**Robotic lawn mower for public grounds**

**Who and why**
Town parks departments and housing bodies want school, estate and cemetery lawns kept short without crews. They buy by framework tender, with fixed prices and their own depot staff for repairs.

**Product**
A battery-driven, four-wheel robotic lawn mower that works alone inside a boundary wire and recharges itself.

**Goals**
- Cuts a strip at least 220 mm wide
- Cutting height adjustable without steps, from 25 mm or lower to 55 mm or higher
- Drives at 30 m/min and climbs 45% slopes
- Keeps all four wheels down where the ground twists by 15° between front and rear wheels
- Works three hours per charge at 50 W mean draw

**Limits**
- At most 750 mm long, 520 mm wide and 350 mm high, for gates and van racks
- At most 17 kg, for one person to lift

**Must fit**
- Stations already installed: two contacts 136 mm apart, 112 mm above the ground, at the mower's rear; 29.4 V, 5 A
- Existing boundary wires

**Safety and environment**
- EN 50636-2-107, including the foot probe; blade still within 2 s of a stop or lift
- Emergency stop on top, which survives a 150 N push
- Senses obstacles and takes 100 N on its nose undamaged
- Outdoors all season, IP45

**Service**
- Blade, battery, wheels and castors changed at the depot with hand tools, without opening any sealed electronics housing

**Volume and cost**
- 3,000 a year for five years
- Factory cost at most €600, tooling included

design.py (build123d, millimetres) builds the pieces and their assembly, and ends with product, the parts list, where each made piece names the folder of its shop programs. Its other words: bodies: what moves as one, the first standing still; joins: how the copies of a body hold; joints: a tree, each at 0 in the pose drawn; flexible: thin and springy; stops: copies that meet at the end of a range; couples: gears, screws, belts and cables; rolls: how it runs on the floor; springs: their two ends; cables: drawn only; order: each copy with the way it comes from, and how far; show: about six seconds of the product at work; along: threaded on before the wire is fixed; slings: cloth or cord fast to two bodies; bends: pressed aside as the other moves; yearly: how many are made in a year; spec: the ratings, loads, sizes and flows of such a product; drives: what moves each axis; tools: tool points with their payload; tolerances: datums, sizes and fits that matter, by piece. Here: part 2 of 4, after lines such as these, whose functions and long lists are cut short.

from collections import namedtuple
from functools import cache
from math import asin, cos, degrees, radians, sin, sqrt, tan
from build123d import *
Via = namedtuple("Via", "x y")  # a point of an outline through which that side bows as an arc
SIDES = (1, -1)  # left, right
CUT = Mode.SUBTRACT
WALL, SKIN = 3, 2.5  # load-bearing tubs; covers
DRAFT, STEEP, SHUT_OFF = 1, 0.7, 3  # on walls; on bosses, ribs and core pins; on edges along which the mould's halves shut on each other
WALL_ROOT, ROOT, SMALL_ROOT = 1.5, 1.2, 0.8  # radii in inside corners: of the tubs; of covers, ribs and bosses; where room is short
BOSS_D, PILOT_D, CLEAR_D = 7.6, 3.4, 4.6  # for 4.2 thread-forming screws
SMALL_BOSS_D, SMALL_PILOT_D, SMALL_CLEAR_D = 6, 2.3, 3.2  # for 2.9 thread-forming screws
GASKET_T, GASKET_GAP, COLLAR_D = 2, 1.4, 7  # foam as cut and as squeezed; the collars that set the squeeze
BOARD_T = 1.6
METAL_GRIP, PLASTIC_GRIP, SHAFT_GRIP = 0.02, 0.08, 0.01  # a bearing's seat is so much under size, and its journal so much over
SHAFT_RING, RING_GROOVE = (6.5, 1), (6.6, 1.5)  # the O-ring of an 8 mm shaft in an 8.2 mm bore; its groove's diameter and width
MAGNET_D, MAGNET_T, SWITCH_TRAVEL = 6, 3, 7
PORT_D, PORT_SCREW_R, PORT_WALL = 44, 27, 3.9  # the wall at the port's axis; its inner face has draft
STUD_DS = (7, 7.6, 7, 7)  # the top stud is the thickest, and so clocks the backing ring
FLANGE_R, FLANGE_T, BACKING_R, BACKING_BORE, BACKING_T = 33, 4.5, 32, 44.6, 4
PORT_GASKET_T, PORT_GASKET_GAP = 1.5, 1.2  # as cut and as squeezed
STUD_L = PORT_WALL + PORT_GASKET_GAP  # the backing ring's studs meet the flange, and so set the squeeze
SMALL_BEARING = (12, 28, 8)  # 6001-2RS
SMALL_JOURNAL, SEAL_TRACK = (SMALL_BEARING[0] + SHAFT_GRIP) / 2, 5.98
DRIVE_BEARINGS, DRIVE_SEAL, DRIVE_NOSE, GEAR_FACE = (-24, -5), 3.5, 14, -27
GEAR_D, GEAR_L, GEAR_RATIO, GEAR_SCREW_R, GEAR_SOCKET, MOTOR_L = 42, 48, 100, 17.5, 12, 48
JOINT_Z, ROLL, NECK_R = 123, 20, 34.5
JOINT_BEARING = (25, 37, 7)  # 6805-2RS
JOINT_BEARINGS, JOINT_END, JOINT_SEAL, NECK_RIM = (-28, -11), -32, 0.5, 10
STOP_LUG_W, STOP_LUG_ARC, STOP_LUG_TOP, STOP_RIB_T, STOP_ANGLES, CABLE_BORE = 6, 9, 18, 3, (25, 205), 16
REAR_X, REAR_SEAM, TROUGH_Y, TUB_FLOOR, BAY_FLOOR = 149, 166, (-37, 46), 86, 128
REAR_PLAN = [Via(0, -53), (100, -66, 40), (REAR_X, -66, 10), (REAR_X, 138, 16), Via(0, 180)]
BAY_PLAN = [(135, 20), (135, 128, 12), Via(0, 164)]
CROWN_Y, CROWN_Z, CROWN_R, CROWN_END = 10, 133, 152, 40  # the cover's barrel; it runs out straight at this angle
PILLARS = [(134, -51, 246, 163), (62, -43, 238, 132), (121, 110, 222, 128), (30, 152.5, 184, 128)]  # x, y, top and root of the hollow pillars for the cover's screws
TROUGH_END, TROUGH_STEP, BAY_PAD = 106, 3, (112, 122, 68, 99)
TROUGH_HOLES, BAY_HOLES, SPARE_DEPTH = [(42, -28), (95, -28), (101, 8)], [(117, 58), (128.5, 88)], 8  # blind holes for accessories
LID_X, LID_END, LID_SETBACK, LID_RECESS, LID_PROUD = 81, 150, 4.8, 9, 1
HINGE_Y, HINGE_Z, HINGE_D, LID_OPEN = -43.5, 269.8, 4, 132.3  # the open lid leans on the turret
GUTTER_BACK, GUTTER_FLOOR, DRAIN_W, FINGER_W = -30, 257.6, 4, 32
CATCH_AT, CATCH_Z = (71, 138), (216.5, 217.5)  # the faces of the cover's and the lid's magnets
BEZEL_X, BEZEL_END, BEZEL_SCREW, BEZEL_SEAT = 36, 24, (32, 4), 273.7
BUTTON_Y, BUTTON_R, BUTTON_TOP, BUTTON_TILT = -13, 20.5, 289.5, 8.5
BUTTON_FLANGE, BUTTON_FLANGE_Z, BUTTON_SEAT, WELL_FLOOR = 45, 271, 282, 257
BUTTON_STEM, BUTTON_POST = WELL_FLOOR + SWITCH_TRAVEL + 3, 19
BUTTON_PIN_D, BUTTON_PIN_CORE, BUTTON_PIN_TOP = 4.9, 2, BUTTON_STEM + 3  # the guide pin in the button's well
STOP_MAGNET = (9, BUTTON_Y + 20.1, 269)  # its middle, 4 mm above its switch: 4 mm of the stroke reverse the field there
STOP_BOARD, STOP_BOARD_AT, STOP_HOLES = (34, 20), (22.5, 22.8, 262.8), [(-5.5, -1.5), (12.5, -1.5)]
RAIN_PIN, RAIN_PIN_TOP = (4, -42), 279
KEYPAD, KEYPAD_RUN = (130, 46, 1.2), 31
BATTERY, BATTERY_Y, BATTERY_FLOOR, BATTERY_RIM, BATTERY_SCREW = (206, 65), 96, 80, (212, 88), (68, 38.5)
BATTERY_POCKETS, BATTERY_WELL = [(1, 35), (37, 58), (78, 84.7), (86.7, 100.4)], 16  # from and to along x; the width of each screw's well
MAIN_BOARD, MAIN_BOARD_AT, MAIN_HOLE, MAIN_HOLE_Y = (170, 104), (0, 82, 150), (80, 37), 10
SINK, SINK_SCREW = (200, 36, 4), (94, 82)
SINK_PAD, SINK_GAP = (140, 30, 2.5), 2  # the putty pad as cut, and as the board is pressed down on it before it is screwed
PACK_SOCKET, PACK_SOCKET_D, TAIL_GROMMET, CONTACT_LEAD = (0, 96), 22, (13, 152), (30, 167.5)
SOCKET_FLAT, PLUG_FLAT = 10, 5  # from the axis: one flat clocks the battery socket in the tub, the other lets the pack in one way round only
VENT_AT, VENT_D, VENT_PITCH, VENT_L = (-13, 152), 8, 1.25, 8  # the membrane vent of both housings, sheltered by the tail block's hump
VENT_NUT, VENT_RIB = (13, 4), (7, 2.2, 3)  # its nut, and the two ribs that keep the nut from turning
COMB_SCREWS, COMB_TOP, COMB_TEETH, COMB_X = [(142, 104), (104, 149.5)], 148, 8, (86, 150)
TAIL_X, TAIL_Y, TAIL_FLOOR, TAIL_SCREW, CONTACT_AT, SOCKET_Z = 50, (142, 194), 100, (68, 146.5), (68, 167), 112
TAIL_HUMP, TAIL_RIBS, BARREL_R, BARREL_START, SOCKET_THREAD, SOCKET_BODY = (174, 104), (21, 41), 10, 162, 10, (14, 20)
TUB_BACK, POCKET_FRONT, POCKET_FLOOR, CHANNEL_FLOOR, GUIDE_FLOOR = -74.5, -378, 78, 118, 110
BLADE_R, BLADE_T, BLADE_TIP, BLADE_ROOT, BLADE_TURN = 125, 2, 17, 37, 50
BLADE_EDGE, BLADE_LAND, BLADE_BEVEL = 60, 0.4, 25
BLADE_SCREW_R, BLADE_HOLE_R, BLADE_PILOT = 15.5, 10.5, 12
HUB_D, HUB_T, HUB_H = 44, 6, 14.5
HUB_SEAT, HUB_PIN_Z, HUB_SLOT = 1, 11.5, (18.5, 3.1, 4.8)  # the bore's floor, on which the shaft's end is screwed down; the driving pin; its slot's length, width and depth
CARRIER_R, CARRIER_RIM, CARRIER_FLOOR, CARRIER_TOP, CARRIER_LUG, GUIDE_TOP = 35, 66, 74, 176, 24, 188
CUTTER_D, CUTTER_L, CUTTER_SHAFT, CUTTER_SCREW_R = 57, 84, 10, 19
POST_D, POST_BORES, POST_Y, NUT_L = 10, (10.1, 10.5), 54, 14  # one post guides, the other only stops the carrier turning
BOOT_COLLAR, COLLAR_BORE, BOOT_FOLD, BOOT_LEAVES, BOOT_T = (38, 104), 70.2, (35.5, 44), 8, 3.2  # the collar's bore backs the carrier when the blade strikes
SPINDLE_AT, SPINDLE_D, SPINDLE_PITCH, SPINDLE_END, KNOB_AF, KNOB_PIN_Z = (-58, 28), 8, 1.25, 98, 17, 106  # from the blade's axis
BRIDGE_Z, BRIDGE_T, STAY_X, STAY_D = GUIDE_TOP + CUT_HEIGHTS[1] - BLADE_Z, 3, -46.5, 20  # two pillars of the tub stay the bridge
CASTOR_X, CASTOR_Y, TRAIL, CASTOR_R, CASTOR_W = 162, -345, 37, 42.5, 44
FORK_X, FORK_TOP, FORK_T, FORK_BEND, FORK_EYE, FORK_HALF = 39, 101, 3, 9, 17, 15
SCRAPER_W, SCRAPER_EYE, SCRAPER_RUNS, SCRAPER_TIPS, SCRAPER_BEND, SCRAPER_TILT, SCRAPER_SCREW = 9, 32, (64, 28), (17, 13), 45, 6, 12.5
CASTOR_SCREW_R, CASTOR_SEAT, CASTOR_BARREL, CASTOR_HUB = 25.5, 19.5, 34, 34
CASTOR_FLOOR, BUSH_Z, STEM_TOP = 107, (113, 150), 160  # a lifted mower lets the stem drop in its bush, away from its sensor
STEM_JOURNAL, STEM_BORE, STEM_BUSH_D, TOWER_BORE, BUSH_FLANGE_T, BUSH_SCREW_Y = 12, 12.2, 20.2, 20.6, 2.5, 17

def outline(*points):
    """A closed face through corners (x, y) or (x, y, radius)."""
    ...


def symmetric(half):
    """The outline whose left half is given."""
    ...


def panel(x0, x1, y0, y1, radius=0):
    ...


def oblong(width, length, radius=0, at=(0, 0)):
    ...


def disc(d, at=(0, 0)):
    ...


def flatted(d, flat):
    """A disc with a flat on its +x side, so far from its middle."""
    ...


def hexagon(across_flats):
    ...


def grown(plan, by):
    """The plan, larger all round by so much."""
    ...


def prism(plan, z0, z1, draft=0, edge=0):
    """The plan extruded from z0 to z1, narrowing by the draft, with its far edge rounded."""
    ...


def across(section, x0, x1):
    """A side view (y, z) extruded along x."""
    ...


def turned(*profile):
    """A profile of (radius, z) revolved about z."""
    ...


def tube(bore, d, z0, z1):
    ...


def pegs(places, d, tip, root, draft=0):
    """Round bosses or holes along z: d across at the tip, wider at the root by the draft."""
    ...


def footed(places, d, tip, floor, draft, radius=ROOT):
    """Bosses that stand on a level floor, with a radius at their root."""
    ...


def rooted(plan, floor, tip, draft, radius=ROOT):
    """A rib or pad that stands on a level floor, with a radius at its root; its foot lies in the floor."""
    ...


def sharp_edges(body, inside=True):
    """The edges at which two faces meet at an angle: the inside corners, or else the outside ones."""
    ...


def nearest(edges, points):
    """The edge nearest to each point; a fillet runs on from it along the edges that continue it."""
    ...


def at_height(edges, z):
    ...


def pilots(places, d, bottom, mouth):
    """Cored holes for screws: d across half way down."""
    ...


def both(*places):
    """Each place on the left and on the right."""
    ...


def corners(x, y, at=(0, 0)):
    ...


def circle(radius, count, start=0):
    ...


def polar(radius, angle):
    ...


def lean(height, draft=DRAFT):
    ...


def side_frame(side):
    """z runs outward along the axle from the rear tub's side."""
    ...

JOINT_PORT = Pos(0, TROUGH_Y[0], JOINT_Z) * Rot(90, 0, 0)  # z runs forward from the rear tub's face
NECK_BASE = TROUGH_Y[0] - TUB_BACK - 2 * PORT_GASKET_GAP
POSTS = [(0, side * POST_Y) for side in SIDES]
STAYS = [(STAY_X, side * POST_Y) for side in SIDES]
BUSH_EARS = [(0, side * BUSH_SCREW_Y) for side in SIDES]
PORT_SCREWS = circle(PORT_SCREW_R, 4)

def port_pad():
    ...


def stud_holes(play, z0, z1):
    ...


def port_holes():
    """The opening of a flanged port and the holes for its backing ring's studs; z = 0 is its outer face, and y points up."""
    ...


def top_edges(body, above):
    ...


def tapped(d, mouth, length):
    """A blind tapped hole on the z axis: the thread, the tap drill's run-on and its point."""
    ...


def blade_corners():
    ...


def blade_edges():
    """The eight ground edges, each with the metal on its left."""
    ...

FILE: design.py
def make_blade():
    (x, y), root = blade_corners()
    arm = [(x, -y, 0), (x, y, 0), (*root, 12)]
    star = [(*tuple(Vector(px, py).rotate(Axis.Z, 90 * k))[:2], r) for k in range(4) for px, py, r in arm]
    run = (BLADE_T + 1 - BLADE_LAND) / tan(radians(BLADE_BEVEL))
    with BuildPart() as blade:
        extrude(outline(*star), BLADE_T)
        add(pegs([(0, 0)], BLADE_PILOT + 0.2, 0, BLADE_T) + pegs(circle(BLADE_SCREW_R, 4, 45), 5.5, 0, BLADE_T) + pegs(circle(BLADE_HOLE_R, 4), 4, 0, BLADE_T), mode=CUT)
        for start, end in blade_edges():
            way = (end - start).normalized()
            section = Plane(start, x_dir=(-way.Y, way.X, 0), z_dir=way)
            extrude(section * outline((-0.5, BLADE_LAND - lean(0.5, BLADE_BEVEL)), (run, BLADE_T + 1), (-0.5, BLADE_T + 1)), (end - start).length, mode=CUT)
    return blade.part


HUB_PROFILE = [(0, -1.8), (5.7, -1.8), (6, -1.5), (6, 0), (HUB_D / 2 - 0.5, 0), (HUB_D / 2, 0.5), (HUB_D / 2, HUB_T - 0.5), (HUB_D / 2 - 0.5, HUB_T), (11, HUB_T), (11, HUB_H - 0.5), (10.5, HUB_H), (0, HUB_H)]
HUB_BORE = [(CUTTER_SHAFT / 2 + 0.5, HUB_H), (CUTTER_SHAFT / 2, HUB_H - 0.5), (CUTTER_SHAFT / 2, HUB_SEAT), (2.25, HUB_SEAT), (2.25, HUB_PROFILE[0][1])]


def make_blade_hub():
    """A screw in the shaft's end holds it on, and a pin across the shaft drives it."""
    with BuildPart() as hub:
        add(turned(*HUB_PROFILE))
        add([bore_of(HUB_BORE), *pegs(circle(BLADE_SCREW_R, 4, 45), 5, 0, HUB_T)], mode=CUT)
        with BuildSketch(Plane.XY.offset(HUB_H)):
            SlotOverall(*HUB_SLOT[:2])
        extrude(amount=-HUB_SLOT[2], mode=CUT)
    return hub.part


CUTTER_FACE, SEAL_BOSS = CARRIER_FLOOR + 3.5, CARRIER_FLOOR - 6
CARRIER_FOOT, LUG_FOOT = CARRIER_R - lean(CARRIER_TOP - CARRIER_RIM), CARRIER_TOP - CARRIER_LUG
CUTTER_SCREWS = circle(CUTTER_SCREW_R, 4, 45)


def motor_carrier_blank():
    inner, rim = CARRIER_R - WALL, CARRIER_FOOT - SKIN
    with BuildPart() as carrier:
        add(turned((0, SEAL_BOSS), (13.4, SEAL_BOSS), (13.7, CARRIER_FLOOR, 1), (rim - 0.5, CARRIER_FLOOR, 1), (rim, CARRIER_RIM), (CARRIER_FOOT, CARRIER_RIM), (CARRIER_R, CARRIER_TOP), (0, CARRIER_TOP)))
        add([Rot(0, 0, 45 * k + 22.5) * prism(panel(12.5, rim + 1, -1.3, 1.3), CARRIER_FLOOR + 1, SEAL_BOSS + 0.5, 3) for k in range(8)])
        for x, y in (*POSTS, SPINDLE_AT):
            ray, reach = Rot(0, 0, Vector(1, 0).get_signed_angle(Vector(x, y), Vector(0, 0, 1))), Vector(x, y).length
            add(ray * prism(outline((20, -24), (reach + 2, -6), (reach + 2, 6), (20, 24)), CARRIER_TOP, CARRIER_TOP - WALL))
            add(ray * prism(panel(30, reach, -1.7, 1.7), CARRIER_TOP, LUG_FOOT + 2, 1.5))
        add(prism(panel(30, CARRIER_R + 2, -10, 10), CARRIER_TOP, CARRIER_TOP - WALL))
        add(pegs(POSTS, POST_D + 5.6, LUG_FOOT, CARRIER_TOP, DRAFT) + pegs([SPINDLE_AT], 14, LUG_FOOT, CARRIER_TOP, DRAFT) + pegs(POSTS, POST_D + 5.4, GUIDE_TOP, CARRIER_TOP, 1.5))
        add(turned((0, CUTTER_FACE), (inner - lean(CARRIER_TOP - CUTTER_FACE), CUTTER_FACE, 1), (inner, CARRIER_TOP), (0, CARRIER_TOP)), mode=CUT)
        add(pegs([SPINDLE_AT], SPINDLE_D + 0.6, CARRIER_TOP - NUT_L, LUG_FOOT, 3), mode=CUT)
    return carrier.part


def make_motor_carrier():
    """The die-cast cup that holds the blade motor, with two guide lugs and the height screw's nut.
    Its finned floor gives the motor's heat to the blade's draught: about 2 K/W, 46 K at the rated load."""
    with BuildPart() as carrier:
        add(motor_carrier_blank())
        add([hole for post, d in zip(POSTS, POST_BORES) for hole in pegs([post], d, LUG_FOOT, GUIDE_TOP)], mode=CUT)
        add(pegs([SPINDLE_AT], SPINDLE_D, LUG_FOOT, CARRIER_TOP) + pegs(CUTTER_SCREWS, 4.5, CARRIER_FLOOR, CUTTER_FACE), mode=CUT)
        add(bore_of([(11.5, SEAL_BOSS), (11, SEAL_BOSS + 0.5), (11, CUTTER_FACE)]), mode=CUT)
    return carrier.part


def boot_profile(wall):
    """The leaves unfold to 75 mm and pack to 11; the cuffs lie 61 mm apart at the lowest cut and 16 at the highest."""
    low, high = CARRIER_RIM + 6, BOOT_COLLAR[1] - 1
    folds = [(BOOT_FOLD[k % 2], low + k * (high - low) / BOOT_LEAVES) for k in range(1, BOOT_LEAVES)]
    return [(r + wall, z) for r, z in ((CARRIER_FOOT, CARRIER_RIM), (CARRIER_FOOT, low), *folds, (BOOT_COLLAR[0], high), (BOOT_COLLAR[0], GUIDE_FLOOR))]


def make_carrier_boot():
    with BuildPart() as boot:
        add(turned(*[(r - 1, z) for r, z in boot_profile(0)[:2]], *boot_profile(0)[2:-2], (BOOT_COLLAR[0] - 1, BOOT_COLLAR[1] - 1), (BOOT_COLLAR[0] - 1, GUIDE_FLOOR, 1.5), *reversed(boot_profile(BOOT_T))))  # both cuffs are stretched on
        cuff = boot_profile(BOOT_T)[0][0]
        add(tube(2 * cuff - 2, 2 * cuff + 2, CARRIER_RIM, CARRIER_RIM + 1.2))  # the bead behind the lower tie
    return boot.part


POST_L, POST_THREAD = BRIDGE_Z - GUIDE_FLOOR - WALL, 11
POST_PROFILE = [(0, 0), (POST_D / 2 - 0.5, 0), (POST_D / 2, 0.5), (POST_D / 2, POST_L - 0.5), (POST_D / 2 - 0.5, POST_L), (0, POST_L)]


def make_guide_post():
    """Both posts and the height screw's thread are greased for life with lithium grease with PTFE: dry, the carrier would jam on its guiding post."""
    with BuildPart() as post:
        add(turned(*POST_PROFILE))
        add([tapped(5, 0, POST_THREAD), tapped(5, POST_L, -POST_THREAD)], mode=CUT)
    return post.part


SPINDLE_CLIP = GUIDE_FLOOR + WALL - SPINDLE_END
SPINDLE_THREAD = (32, BRIDGE_Z - 1 - SPINDLE_END)
SPINDLE_PROFILE = [(0, 0), (3.6, 0), (4, 0.4), (4, SPINDLE_THREAD[1] - 1), (3, SPINDLE_THREAD[1]), (3, SPINDLE_THREAD[1] + 6.6), (2.6, SPINDLE_THREAD[1] + 7), (0, SPINDLE_THREAD[1] + 7)]
SPINDLE_SEAL = SPINDLE_CLIP - 2.4
SPINDLE_GROOVES = [(6, SPINDLE_CLIP, 0.8), (RING_GROOVE[0], SPINDLE_SEAL, RING_GROOVE[1]), (6.2, SPINDLE_THREAD[0] - 3.15, 3.15)]  # diameter, from, width: the E-clip's, the O-ring's, the thread's relief


def cross_hole(d, z):
    return Pos(0, 0, z) * Rot(0, 90, 0) * tube(0, d, -30, 30)


def make_height_screw():
    """M8, which locks itself; the drag of its O-ring keeps the setting when the mower shakes."""
    with BuildPart() as screw:
        add(turned(*SPINDLE_PROFILE))
        add([tube(d, 10, z, z + width) for d, z, width in SPINDLE_GROOVES] + [cross_hole(3, KNOB_PIN_Z - SPINDLE_END)], mode=CUT)
    return screw.part


KNOB_H, KNOB_BORE = GUIDE_FLOOR - 0.2 - SPINDLE_END, SPINDLE_D + 0.03


def make_height_knob():
    """A hexagon for a long socket key, so that no hand has to pass the blade; its pin ends inside two flats."""
    with BuildPart() as knob:
        extrude(Rot(0, 0, 30) * hexagon(KNOB_AF), KNOB_H)
        add([tube(0, KNOB_BORE, 0, KNOB_H), cross_hole(3, KNOB_PIN_Z - SPINDLE_END)], mode=CUT)
    return knob.part


def make_guide_bridge():
    """Ties the posts to the tub's two stays, bears the height screw's top and stops the carrier."""
    x, y = SPINDLE_AT
    with BuildPart() as bridge:
        extrude(outline((9, POST_Y + 9, 8), (STAY_X - 8, POST_Y + 9, 10), (x - 7, y + 8, 10), (x - 7, y - 12, 20), (STAY_X - 8, -POST_Y - 9, 10), (9, -POST_Y - 9, 8), (9, 9 - POST_Y, 8), (-26, 9 - POST_Y, 12), (-42, 14, 20), (-28, POST_Y - 9, 12), (9, POST_Y - 9, 8)), BRIDGE_T)
        add(pegs(POSTS, 5.5, 0, BRIDGE_T) + pegs(STAYS, 5, 0, BRIDGE_T) + pegs([SPINDLE_AT], 6.3, 0, BRIDGE_T), mode=CUT)
    return bridge.part


# ---- Castors
FORK_KNEE = FORK_TOP - FORK_T - FORK_BEND  # where the bend ends and the leg begins
SCRAPER_SCREWS = [(TRAIL + side * SCRAPER_SCREW * cos(radians(SCRAPER_TILT)), CASTOR_R + side * SCRAPER_SCREW * sin(radians(SCRAPER_TILT))) for side in SIDES]


def fork_side():
    """The fork as seen from the side, about its swivel axis."""
    with BuildSketch() as side:
        add(outline((-FORK_HALF, FORK_TOP), (-FORK_HALF, 72, 24), (TRAIL - 8, CASTOR_R - 10), (TRAIL + 9, CASTOR_R + 9), (FORK_HALF, 74, 14), (FORK_HALF, FORK_TOP)))
        add(disc(2 * FORK_EYE, (TRAIL, CASTOR_R)))
    return side.face()


def make_castor_fork():
    outer = symmetric([(FORK_X, 0), (FORK_X, FORK_TOP, FORK_BEND + FORK_T)])
    inner = symmetric([(FORK_X - FORK_T, 0), (FORK_X - FORK_T, FORK_TOP - FORK_T, FORK_BEND)])
    with BuildPart() as fork:
        extrude(Plane.XZ * outer, 70, both=True)
        extrude(Plane.XZ * inner, 70, both=True, mode=CUT)
        add(across(fork_side(), -50, 50), mode=Mode.INTERSECT)
        add([across(disc(6.6, (TRAIL, CASTOR_R)), -50, 50), *[across(disc(3, place), -50, 50) for place in SCRAPER_SCREWS], tube(0, 6.6, 90, 110)], mode=CUT)
    return fork.part


def make_scraper():
    """A flat bar along x with an eye nearer its +x end; both ends are bent toward -z, round the wheel."""
    r, angle = FORK_T, SCRAPER_BEND
    with BuildPart() as scraper:
        extrude(panel(-SCRAPER_RUNS[0], SCRAPER_RUNS[1], -SCRAPER_W / 2, SCRAPER_W / 2), FORK_T)
        extrude(disc(SCRAPER_EYE), FORK_T)
        for side, run, tip in zip((-1, 1), SCRAPER_RUNS, SCRAPER_TIPS):
            arc = lambda radius, a, on=0: (side * (run + radius * sin(radians(a)) + on * cos(radians(a))), radius * cos(radians(a)) - r - on * sin(radians(a)))
            end = outline(arc(r, 0), Via(*arc(r, angle / 2)), arc(r, angle), arc(r, angle, tip), arc(r + FORK_T, angle, tip), arc(r + FORK_T, angle), Via(*arc(r + FORK_T, angle / 2)), arc(r + FORK_T, 0))
            extrude(Plane.XZ * end, SCRAPER_W / 2, both=True)
        add(pegs([(0, 0)], 6.6, 0, FORK_T) + pegs(both((SCRAPER_SCREW, 0)), 3.4, 0, FORK_T), mode=CUT)
    return scraper.part


DISC_SEAT, DISC_MOUTH = (SMALL_BEARING[1] - PLASTIC_GRIP) / 2, CASTOR_SEAT - SMALL_BEARING[2]
DISC_BORE = [(DISC_SEAT + 0.4, DISC_MOUTH), (DISC_SEAT, DISC_MOUTH + 0.4), (DISC_SEAT, CASTOR_SEAT), (12, CASTOR_SEAT)]


def make_castor_disc():
    """Half of a castor's hub; two, a quarter turn apart, close over the tyre and the bearings."""
    face, r = CASTOR_W / 2, CASTOR_BARREL
    with BuildPart() as half:
        add(turned((r - 2, 0), (r - 0.3, 0), (r, CASTOR_SEAT), (r + 2.5, CASTOR_SEAT), (r + 2.4, face, 0.8), (14, face, 1), (13.7, CASTOR_HUB), (12.2, CASTOR_HUB), *reversed(DISC_BORE),
                   (DISC_SEAT + 2.4, DISC_MOUTH), (DISC_SEAT + 2.6, CASTOR_SEAT, 0.6), (r - 2.4, CASTOR_SEAT, 0.6)))
        add(pegs(circle(CASTOR_SCREW_R, 4), 7, 0, CASTOR_SEAT + 1, STEEP))
        add(pegs(circle(CASTOR_SCREW_R, 2), 3.7, face, 0, STEEP) + pilots(circle(CASTOR_SCREW_R, 2, 90), 2.8, CASTOR_SEAT, 0), mode=CUT)
        add([Pos(*place, face) * countersink(3.5) for place in circle(CASTOR_SCREW_R, 2)], mode=CUT)
    return half.part


def countersink(d):
    return turned((0, 1), (d, 1), (d, 0), (d / 2, -d / 2), (0, -d / 2))


def make_castor_tyre():
    """Its bore is 3 % under the hub's size."""
    w, r, bore = CASTOR_W / 2, CASTOR_BARREL, CASTOR_BARREL - 1
    with BuildPart() as tyre:
        add(turned((bore, -CASTOR_SEAT), (r + 2.6, -CASTOR_SEAT), (r + 2.6, -w), (CASTOR_R - 2.8, -w, 2), Via(CASTOR_R, 0), (CASTOR_R - 2.8, w, 2), (r + 2.6, w), (r + 2.6, CASTOR_SEAT), (bore, CASTOR_SEAT)))
    return tyre.part


AXLE_HALF, AXLE_COLLAR, AXLE_D, AXLE_TAP = FORK_X - FORK_T, CASTOR_SEAT - SMALL_BEARING[2] - 0.1, 15, 13
AXLE_PROFILE = [(0, -AXLE_HALF), (5.5, -AXLE_HALF), (SMALL_JOURNAL, 0.5 - AXLE_HALF), (SMALL_JOURNAL, -AXLE_COLLAR), (AXLE_D / 2, -AXLE_COLLAR),
                (AXLE_D / 2, AXLE_COLLAR), (SMALL_JOURNAL, AXLE_COLLAR), (SMALL_JOURNAL, AXLE_HALF - 0.5), (5.5, AXLE_HALF), (0, AXLE_HALF)]


def make_castor_axle():
    with BuildPart() as axle:
        add(turned(*AXLE_PROFILE))
        add([tapped(6, -AXLE_HALF, AXLE_TAP), tapped(6, AXLE_HALF, -AXLE_TAP)], mode=CUT)
    return axle.part


STEM_L, STEM_COLLAR, STEM_D, STEM_TAP = STEM_TOP - FORK_TOP, BUSH_Z[0] - FORK_TOP, 15, 15
STEM_CLIP = BUSH_Z[1] + SWITCH_TRAVEL - FORK_TOP
STEM_PROFILE = [(0, 0), (STEM_D / 2 - 0.4, 0), (STEM_D / 2, 0.4), (STEM_D / 2, STEM_COLLAR), (STEM_JOURNAL / 2, STEM_COLLAR), (STEM_JOURNAL / 2, STEM_L - 0.5), (STEM_JOURNAL / 2 - 0.5, STEM_L), (0, STEM_L)]
STEM_GROOVES = [(11.5, STEM_CLIP, 1.1)]  # DIN 471, 12 mm
BUSH_FOOT = CASTOR_FLOOR - BUSH_FLANGE_T


def make_stem_bush():
    """One acetal bore, run dry, in which the stem turns and drops by the castor's weight; a spring would lift the nose on a slope.
    Its mouth shrouds the stem's collar over the whole drop, so that dirt stays off the journal."""
    with BuildPart() as bush:
        add(prism(disc(STEM_BUSH_D), CASTOR_FLOOR, BUSH_Z[1], STEEP, 0.8))
        with BuildSketch(Plane.XY.offset(BUSH_FOOT)):
            Circle(STEM_BUSH_D / 2 + 2)
            SlotCenterToCenter(2 * BUSH_SCREW_Y, 8, rotation=90)
        extrude(amount=BUSH_FLANGE_T)
        add(pegs([(0, 0)], STEM_D + 1, BUSH_Z[0], BUSH_FOOT, 2) + pegs([(0, 0)], STEM_BORE, *BUSH_Z) + pegs(BUSH_EARS, SMALL_CLEAR_D, BUSH_FOOT, CASTOR_FLOOR), mode=CUT)
    return bush.part


def make_castor_stem():
    with BuildPart() as stem:
        add(turned(*STEM_PROFILE))
        add([tapped(6, 0, STEM_TAP), *[tube(d, 14, z, z + width) for d, z, width in STEM_GROOVES]], mode=CUT)
    return stem.part


# ---- Rear module
def barrel(inset):
    """All that lies under the rear cover's top."""
    r = CROWN_R - inset
    on = lambda angle: (CROWN_Y + r * sin(radians(angle)), CROWN_Z + r * cos(radians(angle)))
    y, z = on(CROWN_END)
    return across(outline((on(-45)[0], 120), (y + 110, 120), (y + 110, z - lean(110, CROWN_END)), (y, z), Via(*on(0)), on(-45)), -170, 170)


def lid_plan(grow=0, x=LID_X, end=LID_END, radius=4, front_radius=3):
    """The front edge follows the cover's hollow face."""
    front = lambda at: arc_y(REAR_PLAN[0], REAR_PLAN[1], at) + LID_SETBACK - grow
    return symmetric([Via(0, front(0)), (x + grow, front(x + grow), front_radius + grow), (x + grow, end + grow, radius + grow)])


def arc_y(middle, end, x):
    """y at x of a plan's arc that is symmetric about x = 0."""
    sag = middle.y - end[1]
    radius = (end[0] ** 2 + sag ** 2) / (2 * sag)
    return middle.y - radius * (1 - sqrt(1 - (x / radius) ** 2))

def lid_recess(inset):
    """The hollow under the lid, with the button's well, the gutters into which the lid's front edge swings, and the channels that drain them toward the tail."""
    with BuildPart() as deep:
        add(barrel(LID_RECESS + inset))
        add([prism(panel(*sorted((side * (BEZEL_X + 0.3 - inset), side * 100)), -80, GUTTER_BACK + inset), 280, GUTTER_FLOOR - inset, STEEP, ROOT + inset) for side in SIDES], mode=CUT)
        add(prism(oblong(2 * BEZEL_X + 10, DRAIN_W + 2 * inset, at=(0, GUTTER_BACK - 3)), 280, WELL_FLOOR + 0.3 - inset, STEEP), mode=CUT)
        add(prism(panel(-DRAIN_W / 2 - inset, DRAIN_W / 2 + inset, BUTTON_Y + 18 - inset, 100), 280, WELL_FLOOR - 0.4 - inset, STEEP, ROOT + inset), mode=CUT)
    with BuildPart() as recess:
        add(prism(lid_plan(0.4 + 1.1 * inset, end=LID_END + 1), 295, 180, STEEP))
        add(prism(oblong(FINGER_W + 2 * inset, 50, at=(0, LID_END + 15)), 230, 168, STEEP))
        add(deep.part, mode=CUT)
        add(prism(oblong(BUTTON_FLANGE + 1.2 + 2 * inset, BUTTON_FLANGE + 1.2 + 2 * inset, 10.6 + inset, (0, BUTTON_Y)), 290, WELL_FLOOR - inset, STEEP, ROOT + inset))
    return recess.part


def lid_notches():
    slope = outline((HINGE_Y - 4, HINGE_Z - 6), (HINGE_Y - 4, 290), (HINGE_Y - 30, 290), (HINGE_Y - 30, HINGE_Z + 10))
    return [across(slope, side * (BEZEL_X + 0.3), side * (LID_X - 0.3)) for side in SIDES]


@cache
def rear_cover_body(inset):
    with BuildPart() as body:
        add(prism(grown(symmetric(REAR_PLAN), -inset), REAR_SEAM + GASKET_GAP - inset, 295, DRAFT))
        add(barrel(inset), mode=Mode.INTERSECT)
        roof = [f for f in body.faces() if f.normal_at().Z > 0.3]
        fillet([e for f in roof for e in f.edges() if sum(e in g.edges() for g in roof) == 1], 6 - inset)
        add(lid_recess(inset), mode=CUT)
    return body.solid()


def gutter_coves():
    """What rounds the left gutter where its floor and its back meet the recess's wall, and where its underside meets the front wall."""
    under = GUTTER_FLOOR - SKIN
    with BuildSketch() as plan:
        add(lid_plan(0.35, front_radius=2.5))
        add(panel(0, 100, -80, GUTTER_BACK + 0.15), mode=Mode.INTERSECT)
        fillet(plan.vertices().sort_by_distance((LID_X, GUTTER_BACK, 0))[0], 2.4)
    with BuildPart() as inside:
        add(prism(panel(BEZEL_X + 3, LID_X - 2, -70, HINGE_Y), under - 2, under + 0.5))
        add(prism(grown(symmetric(REAR_PLAN), -SKIN + 0.05), REAR_SEAM + GASKET_GAP - SKIN, under + 0.05, DRAFT, WALL_ROOT), mode=CUT)
    with BuildPart() as outside:
        add(prism(lid_plan(1), GUTTER_FLOOR - 1, 280))
        add(prism(panel(BEZEL_X + 6, 100, -80, GUTTER_BACK + 1), 250, 280), mode=Mode.INTERSECT)
        add(barrel(LID_RECESS + 0.2), mode=Mode.INTERSECT)
        add(prism(plan.face(), 280, GUTTER_FLOOR - 0.1, STEEP, 1.6), mode=CUT)
    return inside.part, outside.part


def rear_cover_shell():
    """The recess is rounded where it meets its floor, and on the inside where it meets the roof and the front wall."""
    floor, roof = CROWN_Z + CROWN_R - LID_RECESS, CROWN_Z + CROWN_R - SKIN
    inner, outer = ([cove, cove.mirror(Plane.YZ)] for cove in gutter_coves())
    with BuildPart() as room:
        add(rear_cover_body(SKIN))
        steps = both((LID_X + 3, CROWN_Y, roof), (LID_X - 20, GUTTER_BACK + SKIN, 268), (BUTTON_FLANGE / 2 + 3, BUTTON_Y, 272), (DRAIN_W / 2 + SKIN, 40, 270))
        fillet(nearest(sharp_edges(room.part, inside=False), steps), ROOT)
        fillet(nearest(sharp_edges(room.part, inside=False), [(0, HINGE_Y - 5, 260)]), ROOT)
        add(inner, mode=CUT)
    with BuildPart() as shell:
        add(rear_cover_body(0))
        fillet(nearest(sharp_edges(shell.part), both((LID_X, CROWN_Y, floor), (FINGER_W / 2, LID_END + 15, 190))), ROOT)
        fillet(nearest(sharp_edges(shell.part), [(0, HINGE_Y - 5, 263)]), 0.5)
        fillet(at_height(sharp_edges(shell.part), WELL_FLOOR + 0.3).filter_by(Axis.X), SMALL_ROOT)
        add(outer)
        add(room.part, mode=CUT)
    return shell.part


KEYPAD_FRAME = Pos(0, CROWN_Y, CROWN_Z) * Rot(-CROWN_END, 0, 0) * Pos(0, KEYPAD_RUN, CROWN_R - LID_RECESS)
KEYPAD_SLOT = tuple(KEYPAD_FRAME.position)[:2]
RAIN_PINS = both(RAIN_PIN)
STOP_SCREWS = [(STOP_BOARD_AT[0] + x, STOP_BOARD_AT[1] + y) for x, y in STOP_HOLES]
STOP_SEAT = STOP_BOARD_AT[2] + BOARD_T


def magnet_seats(face, way):
    return pegs(both(CATCH_AT), MAGNET_D + 0.2, face + way * MAGNET_T, face - way)


def button_pin():
    """The stop button's hollow stem slides on this pin, so a press on the button's rim doesn't jam it in the bezel."""
    with BuildPart() as pin:
        add(footed([(0, BUTTON_Y)], BUTTON_PIN_D, BUTTON_PIN_TOP, WELL_FLOOR, DRAFT))
        fillet(at_height(pin.edges(), BUTTON_PIN_TOP), 1)
    return pin.part


def make_rear_cover():
    with BuildPart() as bosses:
        add([boss for x, y, top, _ in both(*PILLARS) for boss in pegs([(x, y)], BOSS_D, top, top + 36, STEEP)])
        add(pegs(RAIN_PINS, 6, 258, 269, DRAFT) + pegs(STOP_SCREWS, SMALL_BOSS_D, STOP_SEAT, STOP_SEAT + 12, DRAFT))
        add(rear_cover_body(SKIN / 2), mode=Mode.INTERSECT)
    with BuildPart() as holes:
        add([hole for x, y, top, _ in both(*PILLARS) for hole in pilots([(x, y)], PILOT_D - 0.1, top + 30, top)])
        add(rear_cover_body(SKIN / 2), mode=Mode.INTERSECT)
    with BuildPart() as cover:
        add(rear_cover_shell())
        add(bosses.part)
        add(pegs(both((BUTTON_POST, BUTTON_Y)), 3.6, BUTTON_FLANGE_Z - SWITCH_TRAVEL, WELL_FLOOR - 1, DRAFT))  # they stop the button
        add(button_pin())
        add(pegs([(0, BUTTON_Y)], BUTTON_PIN_CORE, BUTTON_PIN_TOP - SKIN, WELL_FLOOR - SKIN - 1, STEEP), mode=CUT)
        add([seat - barrel(LID_RECESS + 1) for seat in pegs(both(CATCH_AT), MAGNET_D + 3, CATCH_Z[0], CATCH_Z[0] - 10, DRAFT)])
        add([prism(oblong(3, 3.6, at=place), 263.6, HINGE_Z - HINGE_D / 2 - 0.1, DRAFT) for place in both((BEZEL_X - 1.6, HINGE_Y))])  # cradles for the lid's pivots
        add([holes.part, *lid_notches()], mode=CUT)
        add(pilots(STOP_SCREWS, SMALL_PILOT_D, STOP_SEAT + 8.9, STOP_SEAT - 1) + magnet_seats(CATCH_Z[0], -1), mode=CUT)
        add(pegs(RAIN_PINS, 3.1, 250, 280) + pegs(both(BEZEL_SCREW), SMALL_CLEAR_D, 268, 280) + pegs(both(BEZEL_SCREW), 6.6, BEZEL_SEAT, 271, 5), mode=CUT)
        add(prism(oblong(18, 4, 1.5, KEYPAD_SLOT), 240, 205, STEEP), mode=CUT)
    return cover.part


def bezel_plan(inset):
    return lid_plan(-0.5 - inset, BEZEL_X + 0.5, BEZEL_END + 0.5, 22, 3 + inset)


def pivots(grow=0):
    return [across(disc(HINGE_D + grow, (HINGE_Y, HINGE_Z)), side * (BEZEL_X - 4), side * (BEZEL_X + 2)) for side in SIDES]


def make_keypad_lid():
    plan = Pos(0, 1.2) * lid_plan(-0.9, end=LID_END - 0.5)
    with BuildPart() as lid:
        add(prism(plan, 180, 290))
        add(barrel(-LID_PROUD), mode=Mode.INTERSECT)
        add(barrel(SKIN - LID_PROUD), mode=CUT)
        add(lid_feet())
        fillet(sharp_edges(lid.part), ROOT)
        add([prism(oblong(3.4, 6, at=place), 278, HINGE_Z - 2.4, DRAFT) & barrel(0.5) for place in both((BEZEL_X + 2.2, HINGE_Y))])  # the pivots' lugs
        add(prism(panel(-BEZEL_X - 0.6, BEZEL_X + 0.6, -90, BEZEL_END + 0.6, 22), 260, 295), mode=CUT)
        add(pivots())
        add(magnet_seats(CATCH_Z[1], 1), mode=CUT)
    return lid.part


def lid_feet():
    """Four ribs that stiffen the lid and rest on the floor of its recess, and the bosses for its magnets."""
    with BuildPart() as feet:
        add([prism(panel(x - 1.7, x + 1.7, start, end, 1.4), 290, 218, STEEP) for x, start, end in both((LID_X - 8, -26, 126), (BEZEL_X + 3.8, HINGE_Y + 1, 104))])
        add(barrel(LID_RECESS), mode=CUT)
        add(pegs(both(CATCH_AT), MAGNET_D + 3, CATCH_Z[1], CATCH_Z[1] + 12, DRAFT))
        add(barrel(0.5), mode=Mode.INTERSECT)
    return feet.part


def pivot_slots(reach=1):
    r, foot = HINGE_D / 2 + 0.15, 258
    flare = r + lean(HINGE_Z - foot, SHUT_OFF)
    slot = outline((HINGE_Y - flare, foot), (HINGE_Y + flare, foot), (HINGE_Y + r, HINGE_Z), Via(HINGE_Y, HINGE_Z + r), (HINGE_Y - r, HINGE_Z))
    return [across(slot, side * (BEZEL_X - 5), side * (BEZEL_X + reach)) for side in SIDES]


def bezel_body(inset):
    with BuildPart() as body:
        add(prism(bezel_plan(inset), 258, 290, STEEP))
        add(barrel(1.2 * inset - LID_PROUD), mode=Mode.INTERSECT)
    return body.solid()


BUTTON_FACE = Pos(0, BUTTON_Y, BUTTON_TOP) * Rot(BUTTON_TILT, 0, 0)


def make_stop_bezel():
    """The island round the stop button: it keeps the button and the lid's pivots in."""
    with BuildPart() as room:
        add(bezel_body(2))
        add(pegs([(0, BUTTON_Y)], 2 * BUTTON_R + 6, BUTTON_FLANGE_Z + 2, 290, DRAFT), mode=CUT)
        fillet(top_edges(room, BUTTON_FLANGE_Z + 3), 1)
        add(pegs(both(BEZEL_SCREW), SMALL_BOSS_D - 0.4, 270, 290, STEEP), mode=CUT)
    with BuildPart() as bezel:
        add(bezel_body(0))
        add(room.part, mode=CUT)
        add(BUTTON_FACE * turned((0, -7.4), (BUTTON_R + 2, -7.4), (BUTTON_R + 7, -4.8), (BUTTON_R + 7, 0), (0, 0)), mode=CUT)
        add(barrel(LID_RECESS) - prism(oblong(BUTTON_FLANGE, BUTTON_FLANGE, 10, (0, BUTTON_Y)), 250, 290), mode=CUT)
        add(pegs([(0, BUTTON_Y)], 2 * BUTTON_R + 0.9, 270, 295, STEEP) + pegs(RAIN_PINS, 3.3, 260, 290) + pilots(both(BEZEL_SCREW), SMALL_PILOT_D, 284, 275) + pivot_slots(), mode=CUT)
    return bezel.part


def button_body(inset):
    with BuildPart() as body:
        add(pegs([(0, BUTTON_Y)], 2 * (BUTTON_R - inset), 296, BUTTON_FLANGE_Z - inset, STEEP))
        split(bisect_by=Plane(BUTTON_FACE).offset(-inset), keep=Keep.BOTTOM)
        fillet(top_edges(body, 280), 2.5 - inset)
    return body.solid()


def make_stop_button():
    x, y, z = STOP_MAGNET
    foot, r = z - MAGNET_D / 2, MAGNET_D / 2 + 0.1
    with BuildPart() as inside:
        add(pegs([(0, BUTTON_Y)], 9, BUTTON_STEM, 295, STEEP))
        add([Pos(0, BUTTON_Y) * Rot(0, 0, angle) * prism(oblong(20, 1.8), 295, BUTTON_SEAT, DRAFT) for angle in (0, 90)])
        split(bisect_by=Plane(BUTTON_FACE).offset(-1), keep=Keep.BOTTOM)
    with BuildPart() as button:
        add(button_body(0))
        extrude(Pos(0, 0, BUTTON_FLANGE_Z) * oblong(BUTTON_FLANGE, BUTTON_FLANGE, 10, (0, BUTTON_Y)), 2)
        add(button_body(2), mode=CUT)
        add(inside.part)
        add(pegs([(0, BUTTON_Y)], 4.8, 287, BUTTON_STEM, DRAFT), mode=CUT)
        # A lug under the flange, with a slot for the magnet
        add(prism(oblong(MAGNET_D + 2.4, MAGNET_T + 1.8, 1, (x, y)), BUTTON_FLANGE_Z + 1, foot, STEEP))
        add(Pos(0, y + MAGNET_T / 2 + 0.05) * Plane.XZ.location * prism(outline((x - r, foot), (x + r, foot), (x + r, z), Via(x, z + r), (x - r, z)), 0, MAGNET_T + 0.1), mode=CUT)
    return button.part


@cache
def rear_tub_body(inset):
    front, back = TROUGH_Y
    wells = [(panel(-REAR_X + 0.2, REAR_X - 0.2, front, back, 5 + inset / 2), TUB_FLOOR, WALL_ROOT), (symmetric(BAY_PLAN), BAY_FLOOR, WALL_ROOT),
             *[(panel(*sorted((side * 44, side * 122)), -50, -20, 8), PILLARS[1][3], WALL_ROOT) for side in SIDES],
             *[(panel(*sorted((side * TROUGH_END, side * (REAR_X - 0.2))), front, back, 5 + inset / 8), TUB_FLOOR - TROUGH_STEP, SMALL_ROOT) for side in SIDES]]
    trench, roof = panel(-21 - inset, 21 + inset, -18 - inset, 38 + 0.75 * inset, 2 + inset), TUB_FLOOR + 9 + inset
    channel = rooted(trench, TUB_FLOOR + WALL, roof, 2, WALL_ROOT) if inset == WALL else prism(trench, TUB_FLOOR - 1, roof, 2)
    keel = Plane.XZ * prism(disc(2 * (20 - inset), (0, TUB_FLOOR + 22.5)), -50, 40)
    x0, x1, y0, y1 = BAY_PAD
    with BuildPart() as body:
        for plan, floor, root in wells:
            add(prism(grown(plan, -inset), REAR_SEAM + inset, floor + inset, DRAFT, max(3.5 - inset, root)))
        add([prism(grown(panel(*sorted((side * x0, side * x1)), y0, y1, 3.5), -inset), BAY_FLOOR + inset + 1, BAY_FLOOR - 7 + inset, 3) for side in SIDES])
        add(channel - keel, mode=CUT)
    return body.solid()


PORT_FRAMES = [*[side_frame(side) * Rot(0, 0, side * 90) for side in SIDES], JOINT_PORT]
BATTERY_SCREWS = corners(*BATTERY_SCREW, (0, BATTERY_Y))
SINK_Z = MAIN_BOARD_AT[2] - SINK_GAP - SINK[2]
MAIN_HOLES = corners(*MAIN_HOLE, (0, MAIN_HOLE_Y))
MAIN_SCREWS = [(MAIN_BOARD_AT[0] + x, MAIN_BOARD_AT[1] + y) for x, y in MAIN_HOLES]


def pillar(x, y, top, root, wall):
    """A pillar's outside, or with no wall the room in it."""
    return pegs([(x, y)], 8.8 + 2 * wall, top - WALL + wall * WALL / 2.2, root + (1 if wall == 2.2 else -1), 0.6)[0]


def make_rear_tub():
    floor = BAY_FLOOR + WALL
    blind = BATTERY_SCREWS + both(TAIL_SCREW)
    with BuildPart() as tub:
        add(rear_tub_body(0))
        extrude(Pos(0, 0, REAR_SEAM - WALL) * symmetric(REAR_PLAN), WALL)
        fillet(sharp_edges(tub.part), ROOT)
        add([frame * port_pad() for frame in PORT_FRAMES])
        split(bisect_by=Plane.XY.offset(REAR_SEAM), keep=Keep.BOTTOM)
        add(rear_tub_body(WALL), mode=CUT)
        for places, z in ((both(*TROUGH_HOLES), TUB_FLOOR), (both(*BAY_HOLES), BAY_FLOOR)):
            add(footed(places, BOSS_D, z + SPARE_DEPTH + 2, z + WALL, DRAFT, SMALL_ROOT))
            add(pilots(places, PILOT_D, z + SPARE_DEPTH, z - 1), mode=CUT)
        add([prism(panel(-22, 22, y - 1.2, y + 1.2), TUB_FLOOR + 10, TUB_FLOOR + 0.5, DRAFT) - rear_tub_body(WALL / 2) for y in range(-6, 20, 8)])  # ribs in the channel under the joint
        add([pillar(*place, 2.2) for place in both(*PILLARS)])
        for places, d, tip, root in ((blind, BOSS_D, floor + 12, floor), (MAIN_SCREWS, SMALL_BOSS_D, MAIN_BOARD_AT[2], floor), (both(SINK_SCREW), BOSS_D, SINK_Z, floor), (both(*COMB_SCREWS), BOSS_D, COMB_TOP, REAR_SEAM - WALL)):
            add(footed(places, d, tip, root, DRAFT, SMALL_ROOT))
        add(pilots(both(SINK_SCREW), PILOT_D, floor, SINK_Z + 1), mode=CUT)
        add([pillar(*place, 0) for place in both(*PILLARS)], mode=CUT)
        add([hole for x, y, top, _ in both(*PILLARS) for hole in pegs([(x, y)], CLEAR_D, top - 5, top + 1)], mode=CUT)
        add(pilots(blind, PILOT_D, floor + 10, BAY_FLOOR - 1) + pilots(MAIN_SCREWS, SMALL_PILOT_D - 0.1, floor, MAIN_BOARD_AT[2] + 1) + pilots(both(*COMB_SCREWS), PILOT_D, REAR_SEAM - 2, COMB_TOP - 1), mode=CUT)
        add([Pos(*VENT_AT) * prism(oblong(*VENT_RIB[:2], at=(0, side * (VENT_NUT[0] + VENT_RIB[1] + 0.3) / 2)), floor - 1, floor + VENT_RIB[2], DRAFT) for side in SIDES])
        add(Pos(*PACK_SOCKET) * prism(flatted(PACK_SOCKET_D + 0.4, SOCKET_FLAT + 0.2), 120, 140), mode=CUT)
        add(pegs([TAIL_GROMMET], 10, 120, 140) + pegs([VENT_AT], VENT_D + 0.3, 120, 140), mode=CUT)
        add([frame * hole for frame in PORT_FRAMES for hole in port_holes()], mode=CUT)
    return tub.part


def make_heat_sink():
    """It spreads the heat of the three motor bridges."""
    with BuildPart() as sink:
        extrude(oblong(*SINK[:2], 6), SINK[2])
        add(pegs(both((SINK_SCREW[0], 0)), 5, 0, SINK[2]), mode=CUT)
    return sink.part


def make_rear_gasket():
    plan = symmetric(REAR_PLAN)
    with BuildPart() as gasket:
        extrude(grown(plan, -0.2), GASKET_T)
        extrude(grown(plan, -6), GASKET_T, mode=CUT)
    return gasket.part


BATTERY_TOP = BAY_FLOOR - GASKET_GAP


def battery_body(inset):
    return prism(oblong(BATTERY[0] - 2 * inset, BATTERY[1] - 2 * inset, 4 - inset, (0, BATTERY_Y)), BATTERY_TOP + inset, BATTERY_FLOOR + inset, STEEP, max(3 - inset, ROOT))


def make_battery_case():
    """A box between two rows of cored pockets, with a well for each screw."""
    (w, d), flange = BATTERY_RIM, BATTERY_TOP - WALL
    near, far = BATTERY[1] / 2 - lean(BATTERY_TOP - BATTERY_FLOOR, STEEP), d / 2 - 3.4
    plans = [panel(*sorted((side * x0, side * x1)), near, far, 2) for x0, x1 in BATTERY_POCKETS for side in SIDES]
    plans += [panel(x - BATTERY_WELL / 2, x + BATTERY_WELL / 2, near, d, 3.5) for x, _ in both(BATTERY_SCREW)]
    pockets = [prism(plan, BATTERY_FLOOR, flange, STEEP, 1) for plan in plans]
    with BuildPart() as case:
        add(prism(oblong(BATTERY[0], d - 2, 2, (0, BATTERY_Y)), BATTERY_TOP, BATTERY_FLOOR + 3.5, STEEP))
        extrude(Pos(0, 0, flange) * oblong(w, d, 3, (0, BATTERY_Y)), WALL)
        fillet(sharp_edges(case.part), SMALL_ROOT)
        add([Pos(0, BATTERY_Y) * Rot(0, 0, turn) * pocket for pocket in pockets for turn in (0, 180)], mode=CUT)
        add(battery_body(0))
        add(pegs(BATTERY_SCREWS, COLLAR_D, BAY_FLOOR, BATTERY_TOP - 1))
        add(Pos(0, BATTERY_Y) * tube(9, 12, BATTERY_FLOOR, BATTERY_FLOOR + 0.4), mode=CUT)
        add(battery_body(SKIN), mode=CUT)
        add(pegs(BATTERY_SCREWS, CLEAR_D, 120, 130), mode=CUT)
    return case.part


def make_battery_lid():
    """A sheet glued down on the pack and all round into the case; silicone fills the gap round the plug and leaves it its play."""
    with BuildPart() as lid:
        extrude(oblong(BATTERY[0] - 2 * SKIN - 0.6, BATTERY[1] - 2 * SKIN - 0.6, 2), 2)
        add(tube(0, 17, 0, 2), mode=CUT)
    return lid.part


def make_battery_gasket():
    """It seals the case against the tub's floor, all round the battery socket."""
    with BuildPart() as gasket:
        extrude(oblong(BATTERY[0] + 4, BATTERY[1] + 4, 5), GASKET_T)
        extrude(oblong(BATTERY[0] - 12, BATTERY[1] - 12, 5), GASKET_T, mode=CUT)
    return gasket.part


def comb_edge(x):
    return arc_y(REAR_PLAN[-1], REAR_PLAN[-2], x)


def make_left_comb():
    """A toothed guard under the rear corner."""
    x0, x1 = COMB_X
    mid, inner = (x0 + x1) / 2, REAR_X - 12.5
    top = outline((x0, comb_edge(x0)), Via(mid, comb_edge(mid)), (x1, comb_edge(x1), 3), (x1, 97, 3), (inner, 97, 3), (inner, 134, 8), Via(110, 142), (x0, 151))
    wall = outline((x0, comb_edge(x0) - 0.3), Via(mid, comb_edge(mid) - 0.3), (x1 - 1, comb_edge(x1 - 1) - 0.3), (x1 - 1, comb_edge(x1 - 1) - 3.6), Via(mid, comb_edge(mid) - 3.5), (x0, comb_edge(x0) - 3.4))
    with BuildPart() as comb:
        extrude(Pos(0, 0, COMB_TOP - WALL) * top, WALL)
        add(prism(wall, COMB_TOP - 1, 116, STEEP))
        for k in range(COMB_TEETH):
            x = x0 + 2.5 + k * (x1 - x0 - 6) / (COMB_TEETH - 1)
            y = comb_edge(x)
            loft([Pos(0, 0, COMB_TOP) * panel(x - 1.5, x + 1.5, y - 5, y + 13), Pos(0, 0, 92) * panel(x - 0.8, x + 0.8, y - 3, y + 4)], ruled=True)
        add(pegs(COMB_SCREWS, CLEAR_D, 140, 150), mode=CUT)
    return comb.part


def make_right_comb():
    with BuildPart() as comb:
        add(make_left_comb())
        mirror(about=Plane.YZ, mode=Mode.REPLACE)
    return comb.part


SOCKET_FRAME = Pos(0, TAIL_Y[1], SOCKET_Z) * Rot(-90, 0, 0)
TAIL_TOP = BAY_FLOOR - WALL


def socket_hole():
    return SOCKET_FRAME * Rot(0, 0, 45) * tube(0, SOCKET_THREAD + 0.2, -5, 1)


def socket_barrel(inset):
    """The round-bottomed channel for the socket's body."""
    r, top = BARREL_R - inset, TAIL_TOP + 1 + 2 * inset
    section = outline((-r, SOCKET_Z), Via(0, SOCKET_Z - r), (r, SOCKET_Z), (r + 0.4, top), (-r - 0.4, top))
    return Plane.XZ * prism(section, -BARREL_START - inset, max(inset, 1) - TAIL_Y[1])


def tail_cells():
    """The cored cells between the ribs: shallow under the hump, and deep behind it."""
    (y0, y1), (end, floor), half = TAIL_Y, TAIL_HUMP, 0.65
    edge = TAIL_X - 2.2 + half
    ribs = sorted(side * x for x in (*TAIL_RIBS, edge) for side in SIDES)
    with BuildPart() as cells:
        add([prism(panel(a + half, b - half, y0 + 2.5, y1 - 2.4), TAIL_FLOOR - 1, TAIL_TOP, DRAFT) for a, b in zip(ribs, ribs[1:])])
        add([prism(panel(-2 * TAIL_X, 2 * TAIL_X, y0 - 10, end), TAIL_TOP + 1, floor, DRAFT, 1.5), socket_barrel(0)], mode=CUT)
        fillet(sharp_edges(cells.part, inside=False).filter_by(lambda line: line.center().Z > TAIL_FLOOR), ROOT)
    return cells.solids()


def make_tail_block():
    """The ribbed block under the tail: it carries the winter socket and both charging contacts, and its hump covers their leads."""
    (y0, y1), (end, floor) = TAIL_Y, TAIL_HUMP
    with BuildPart() as block:
        extrude(Pos(0, 0, TAIL_TOP) * symmetric([(80, y0, 3), (80, 180, 4), (TAIL_X + 0.3, 180), (TAIL_X + 0.3, y1, 3)]), WALL)
        add(prism(panel(-TAIL_X, TAIL_X, y0 + 0.3, y1 - 0.1, 3), TAIL_TOP + 1, TAIL_FLOOR, DRAFT))
        add(SOCKET_FRAME * Rot(0, 0, 135) * tube(0, 16, -1.5, 0))
        add(rooted(panel(0.05 - TAIL_X, TAIL_X - 0.05, y0 + 3, 177), TAIL_TOP, TAIL_TOP - 2, DRAFT))
        add(tail_cells(), mode=CUT)
        add([prism(panel(2.6 - TAIL_X, TAIL_X - 2.6, y0 + 2.8, end - SKIN, 2), BAY_FLOOR + 1, floor + SKIN, DRAFT, ROOT), socket_barrel(SKIN)], mode=CUT)
        add([rooted(panel(x - 1.3, x + 1.3, 156, 178.5), TAIL_TOP, 108, DRAFT, SMALL_ROOT) for x, in both((CONTACT_AT[0] - 8,), (CONTACT_AT[0] + 8,))])
        add(pegs(both(TAIL_SCREW), CLEAR_D, 120, 130) + pegs(both(CONTACT_AT), 4.5, 120, 130) + [socket_hole()], mode=CUT)
        add(pegs(both(PILLARS[-1][:2]), 7, TAIL_FLOOR, SOCKET_Z) + pegs([(0, end - 4)], 3, TAIL_FLOOR, SOCKET_Z), mode=CUT)  # drains; a driver reaches the cover's screws through two of them
    return block.part


CONTACT_W, CONTACT_T, CONTACT_FOOT, CONTACT_LEG, CONTACT_BEND = 11, 1.5, (-7, 17), 22, 2


def make_charging_contact():
    """An angle whose leg hangs behind the tail and meets the station's blade; z = 0 is the face under the screw."""
    a, b = CONTACT_FOOT
    t = CONTACT_T
    with BuildPart() as contact:
        add(across(outline((a, 0), (b - t, 0, CONTACT_BEND), (b - t, t - CONTACT_LEG), (b, t - CONTACT_LEG), (b, t, CONTACT_BEND + t), (a, t)), -CONTACT_W / 2, CONTACT_W / 2))
        add(tube(0, 4.5, 0, t), mode=CUT)
    return contact.part


# ---- Roll joint, along z, which points forward
def register(z, way):
    """The ring that centres a flange in its port."""
    r, length = PORT_D / 2 - 0.1, PORT_GASKET_GAP + 3
    return turned((r - 2.4, z), (r, z), (r - 0.1, z + way * (length - 0.4)), (r - 0.5, z + way * length), (r - 2.2, z + way * length))


JOINT_SEAT = (JOINT_BEARING[1] - METAL_GRIP) / 2
JOINT_MOUTH = 17.5  # room for the lugs of the spigot's circlip as it is spread (DIN 471, 25 mm: 34.2)
JOINT_BORE = [(JOINT_MOUTH, JOINT_END), (JOINT_MOUTH, JOINT_BEARINGS[0]), (JOINT_SEAT, JOINT_BEARINGS[0]), (JOINT_SEAT, JOINT_SEAL - 0.5), (JOINT_SEAT + 0.5, JOINT_SEAL), (20, JOINT_SEAL), (20, JOINT_SEAL + 6.5), (20.5, JOINT_SEAL + 7)]
JOINT_CLIP = JOINT_BEARINGS[1] + JOINT_BEARING[2]
JOINT_GROOVE = (39, JOINT_CLIP, 1.7)  # DIN 472, 37 mm: 1.6 H13 wide


def bore_of(profile):
    return turned((0, profile[0][1]), *profile, (0, profile[-1][1]))


def joint_housing_blank():
    """With the two lugs that stop the roll."""
    top, root, (middle, half) = JOINT_SEAL + 7, STOP_LUG_W + 1, polar(PORT_SCREW_R, STOP_LUG_ARC)
    with BuildPart() as housing:
        add(turned((0, JOINT_END), (PORT_D / 2 - 0.8, JOINT_END, 1), (PORT_D / 2 - 0.1, 0), (FLANGE_R, 0), (FLANGE_R - 0.2, FLANGE_T, 1), (23, FLANGE_T), (22.8, top), (0, top)))
        for angle in STOP_ANGLES:
            add(Rot(0, 0, angle) * prism(oblong(root, 2 * half + root, root / 2 - 0.05, (middle, 0)), FLANGE_T - 1, STOP_LUG_TOP, 2))
            add(Rot(0, 0, angle) * prism(panel(22, middle, -half, half), FLANGE_T - 1, top - 0.5, 2))
    return housing.part


def make_joint_housing():
    d, z, width = JOINT_GROOVE
    with BuildPart() as housing:
        add(joint_housing_blank())
        add([bore_of(JOINT_BORE), tube(0, d, z, z + width)] + pegs(PORT_SCREWS, 4.5, 0, 10), mode=CUT)
    return housing.part


JOURNAL_R = (JOINT_BEARING[0] - 0.02) / 2  # a sliding fit, so the modules part once the circlip is off
SPIGOT_PROFILE = [(12, JOINT_END - 1), (JOURNAL_R, JOINT_END - 0.5), (JOURNAL_R, JOINT_CLIP), (13.5, JOINT_CLIP), (13.5, JOINT_CLIP + 2), (14, JOINT_CLIP + 3.5), (14, NECK_RIM - 1.5)]  # its shoulder clears the bore circlip's lugs (DIN 472, 37 mm: 27.4)
SPIGOT_GROOVES = [(23.9, JOINT_BEARINGS[0] - 1.5, 1.5)]  # DIN 471, 25 mm
NECK_FLOOR = NECK_BASE - FLANGE_T
CABLE_WAY = [(CABLE_BORE / 2, JOINT_END - 1), (CABLE_BORE / 2, 10), (CABLE_BORE / 2 + 2.4, NECK_BASE - 3), (CABLE_BORE / 2 + 4, NECK_BASE)]


def joint_spigot_blank(journal, way):
    """The neck that covers the joint, with its hollow journal and four stop ribs."""
    splay = ROLL + STOP_LUG_ARC + degrees(asin((STOP_LUG_W / 2 + STOP_RIB_T / 2 - 0.05) / PORT_SCREW_R))
    with BuildPart() as spigot:
        add(turned(*journal, (14.6, NECK_RIM - 1.5), (15.2, NECK_FLOOR, 1.5), (NECK_R - 3.2, NECK_FLOOR, 0.6), (NECK_R - 2.4, NECK_RIM), (NECK_R - 0.5, NECK_RIM), (NECK_R, NECK_BASE), *reversed(way)))
        add([Rot(0, 0, angle + side * splay) * prism(panel(13.5, NECK_R - 1, -STOP_RIB_T / 2 - 0.5, STOP_RIB_T / 2 + 0.5), NECK_FLOOR + 1, NECK_RIM + 1.5, 2) for angle in STOP_ANGLES for side in SIDES])
        add(register(NECK_BASE, 1))
    return spigot.part


def make_joint_spigot():
    with BuildPart() as spigot:
        add(joint_spigot_blank(SPIGOT_PROFILE, CABLE_WAY))
        add([tube(d, 30, z, z + width) for d, z, width in SPIGOT_GROOVES] + pegs(PORT_SCREWS, 4.5, NECK_FLOOR - 1, NECK_BASE), mode=CUT)
    return spigot.part


SPACER = (33.5, 36.9, JOINT_BEARINGS[1] - JOINT_BEARINGS[0] - JOINT_BEARING[2])  # bore, outside, length


def make_joint_spacer():
    with BuildPart() as spacer:
        add(tube(*SPACER[:2], 0, SPACER[2]))
    return spacer.part


BACKING_FACE = Plane(Rot(DRAFT, 0, 0))  # it leans like the wall


def backing_ring_blank():
    inner = BACKING_BORE / 2
    with BuildPart() as ring:
        add(turned((inner + 0.3, -BACKING_T, 0.6), (BACKING_R - 0.2, -BACKING_T, 0.6), (BACKING_R, 1), (inner, 1)))
        split(bisect_by=BACKING_FACE, keep=Keep.BOTTOM)
        add([Pos(*place) * turned((0, -1), (d / 2, -1), (d / 2 - lean(STUD_L + 1, 2), STUD_L, 0.4), (0, STUD_L)) for place, d in zip(PORT_SCREWS, STUD_DS)])
    return ring.part


def make_backing_ring():
    """It lies inside each port. Its four tapped studs pass wall and gasket, so the flange is screwed down metal to metal and is keyed to the tub."""
    with BuildPart() as ring:
        add(backing_ring_blank())
        add(pegs(PORT_SCREWS, 4, -BACKING_T, STUD_L), mode=CUT)
    return ring.part


def make_port_gasket():
    """Between wall and flange. Stretched over the studs, it keeps the backing ring in place until the screws are in."""
    with BuildPart() as gasket:
        add(tube(PORT_D, 2 * FLANGE_R, 0, PORT_GASKET_T))
        add(stud_holes(-0.8, 0, PORT_GASKET_T), mode=CUT)
    return gasket.part


# ---- Wheel drives and wheels, along z, which points outward
DRIVE_SEAT, DRIVE_SHOULDER = SMALL_BEARING[1] / 2, DRIVE_BEARINGS[1] + SMALL_BEARING[2]  # H7: the outer rings stand still and slide in

DRIVE_BORE = [(14.5, GEAR_FACE), (DRIVE_SEAT, GEAR_FACE + 0.5), (DRIVE_SEAT, DRIVE_SHOULDER), (11.5, DRIVE_SHOULDER), (11, DRIVE_SEAL), (11, DRIVE_SEAL + 7), (7, DRIVE_SEAL + 7), (7, DRIVE_NOSE)]
GEAR_SCREWS = circle(GEAR_SCREW_R, 4, 45)


def drive_housing_blank(face):
    with BuildPart() as housing:
        add(turned((0, face), (16.5, face), (17, 0), (FLANGE_R, 0), (FLANGE_R - 0.2, FLANGE_T, 1), (14.4, FLANGE_T), (14.1, DRIVE_NOSE, 1.5), (0, DRIVE_NOSE)))
        add(pegs(GEAR_SCREWS, 6, face, 1, DRAFT))
        add(register(0, -1))
    return housing.part


def make_drive_housing():
    with BuildPart() as housing:
        add(drive_housing_blank(GEAR_FACE))
        add([bore_of(DRIVE_BORE)] + pegs(GEAR_SCREWS, 3.4, GEAR_FACE, 10) + pegs(PORT_SCREWS, 4.5, 0, 10), mode=CUT)
    return housing.part


DRIVE_X = REAR_X + PORT_GASKET_GAP
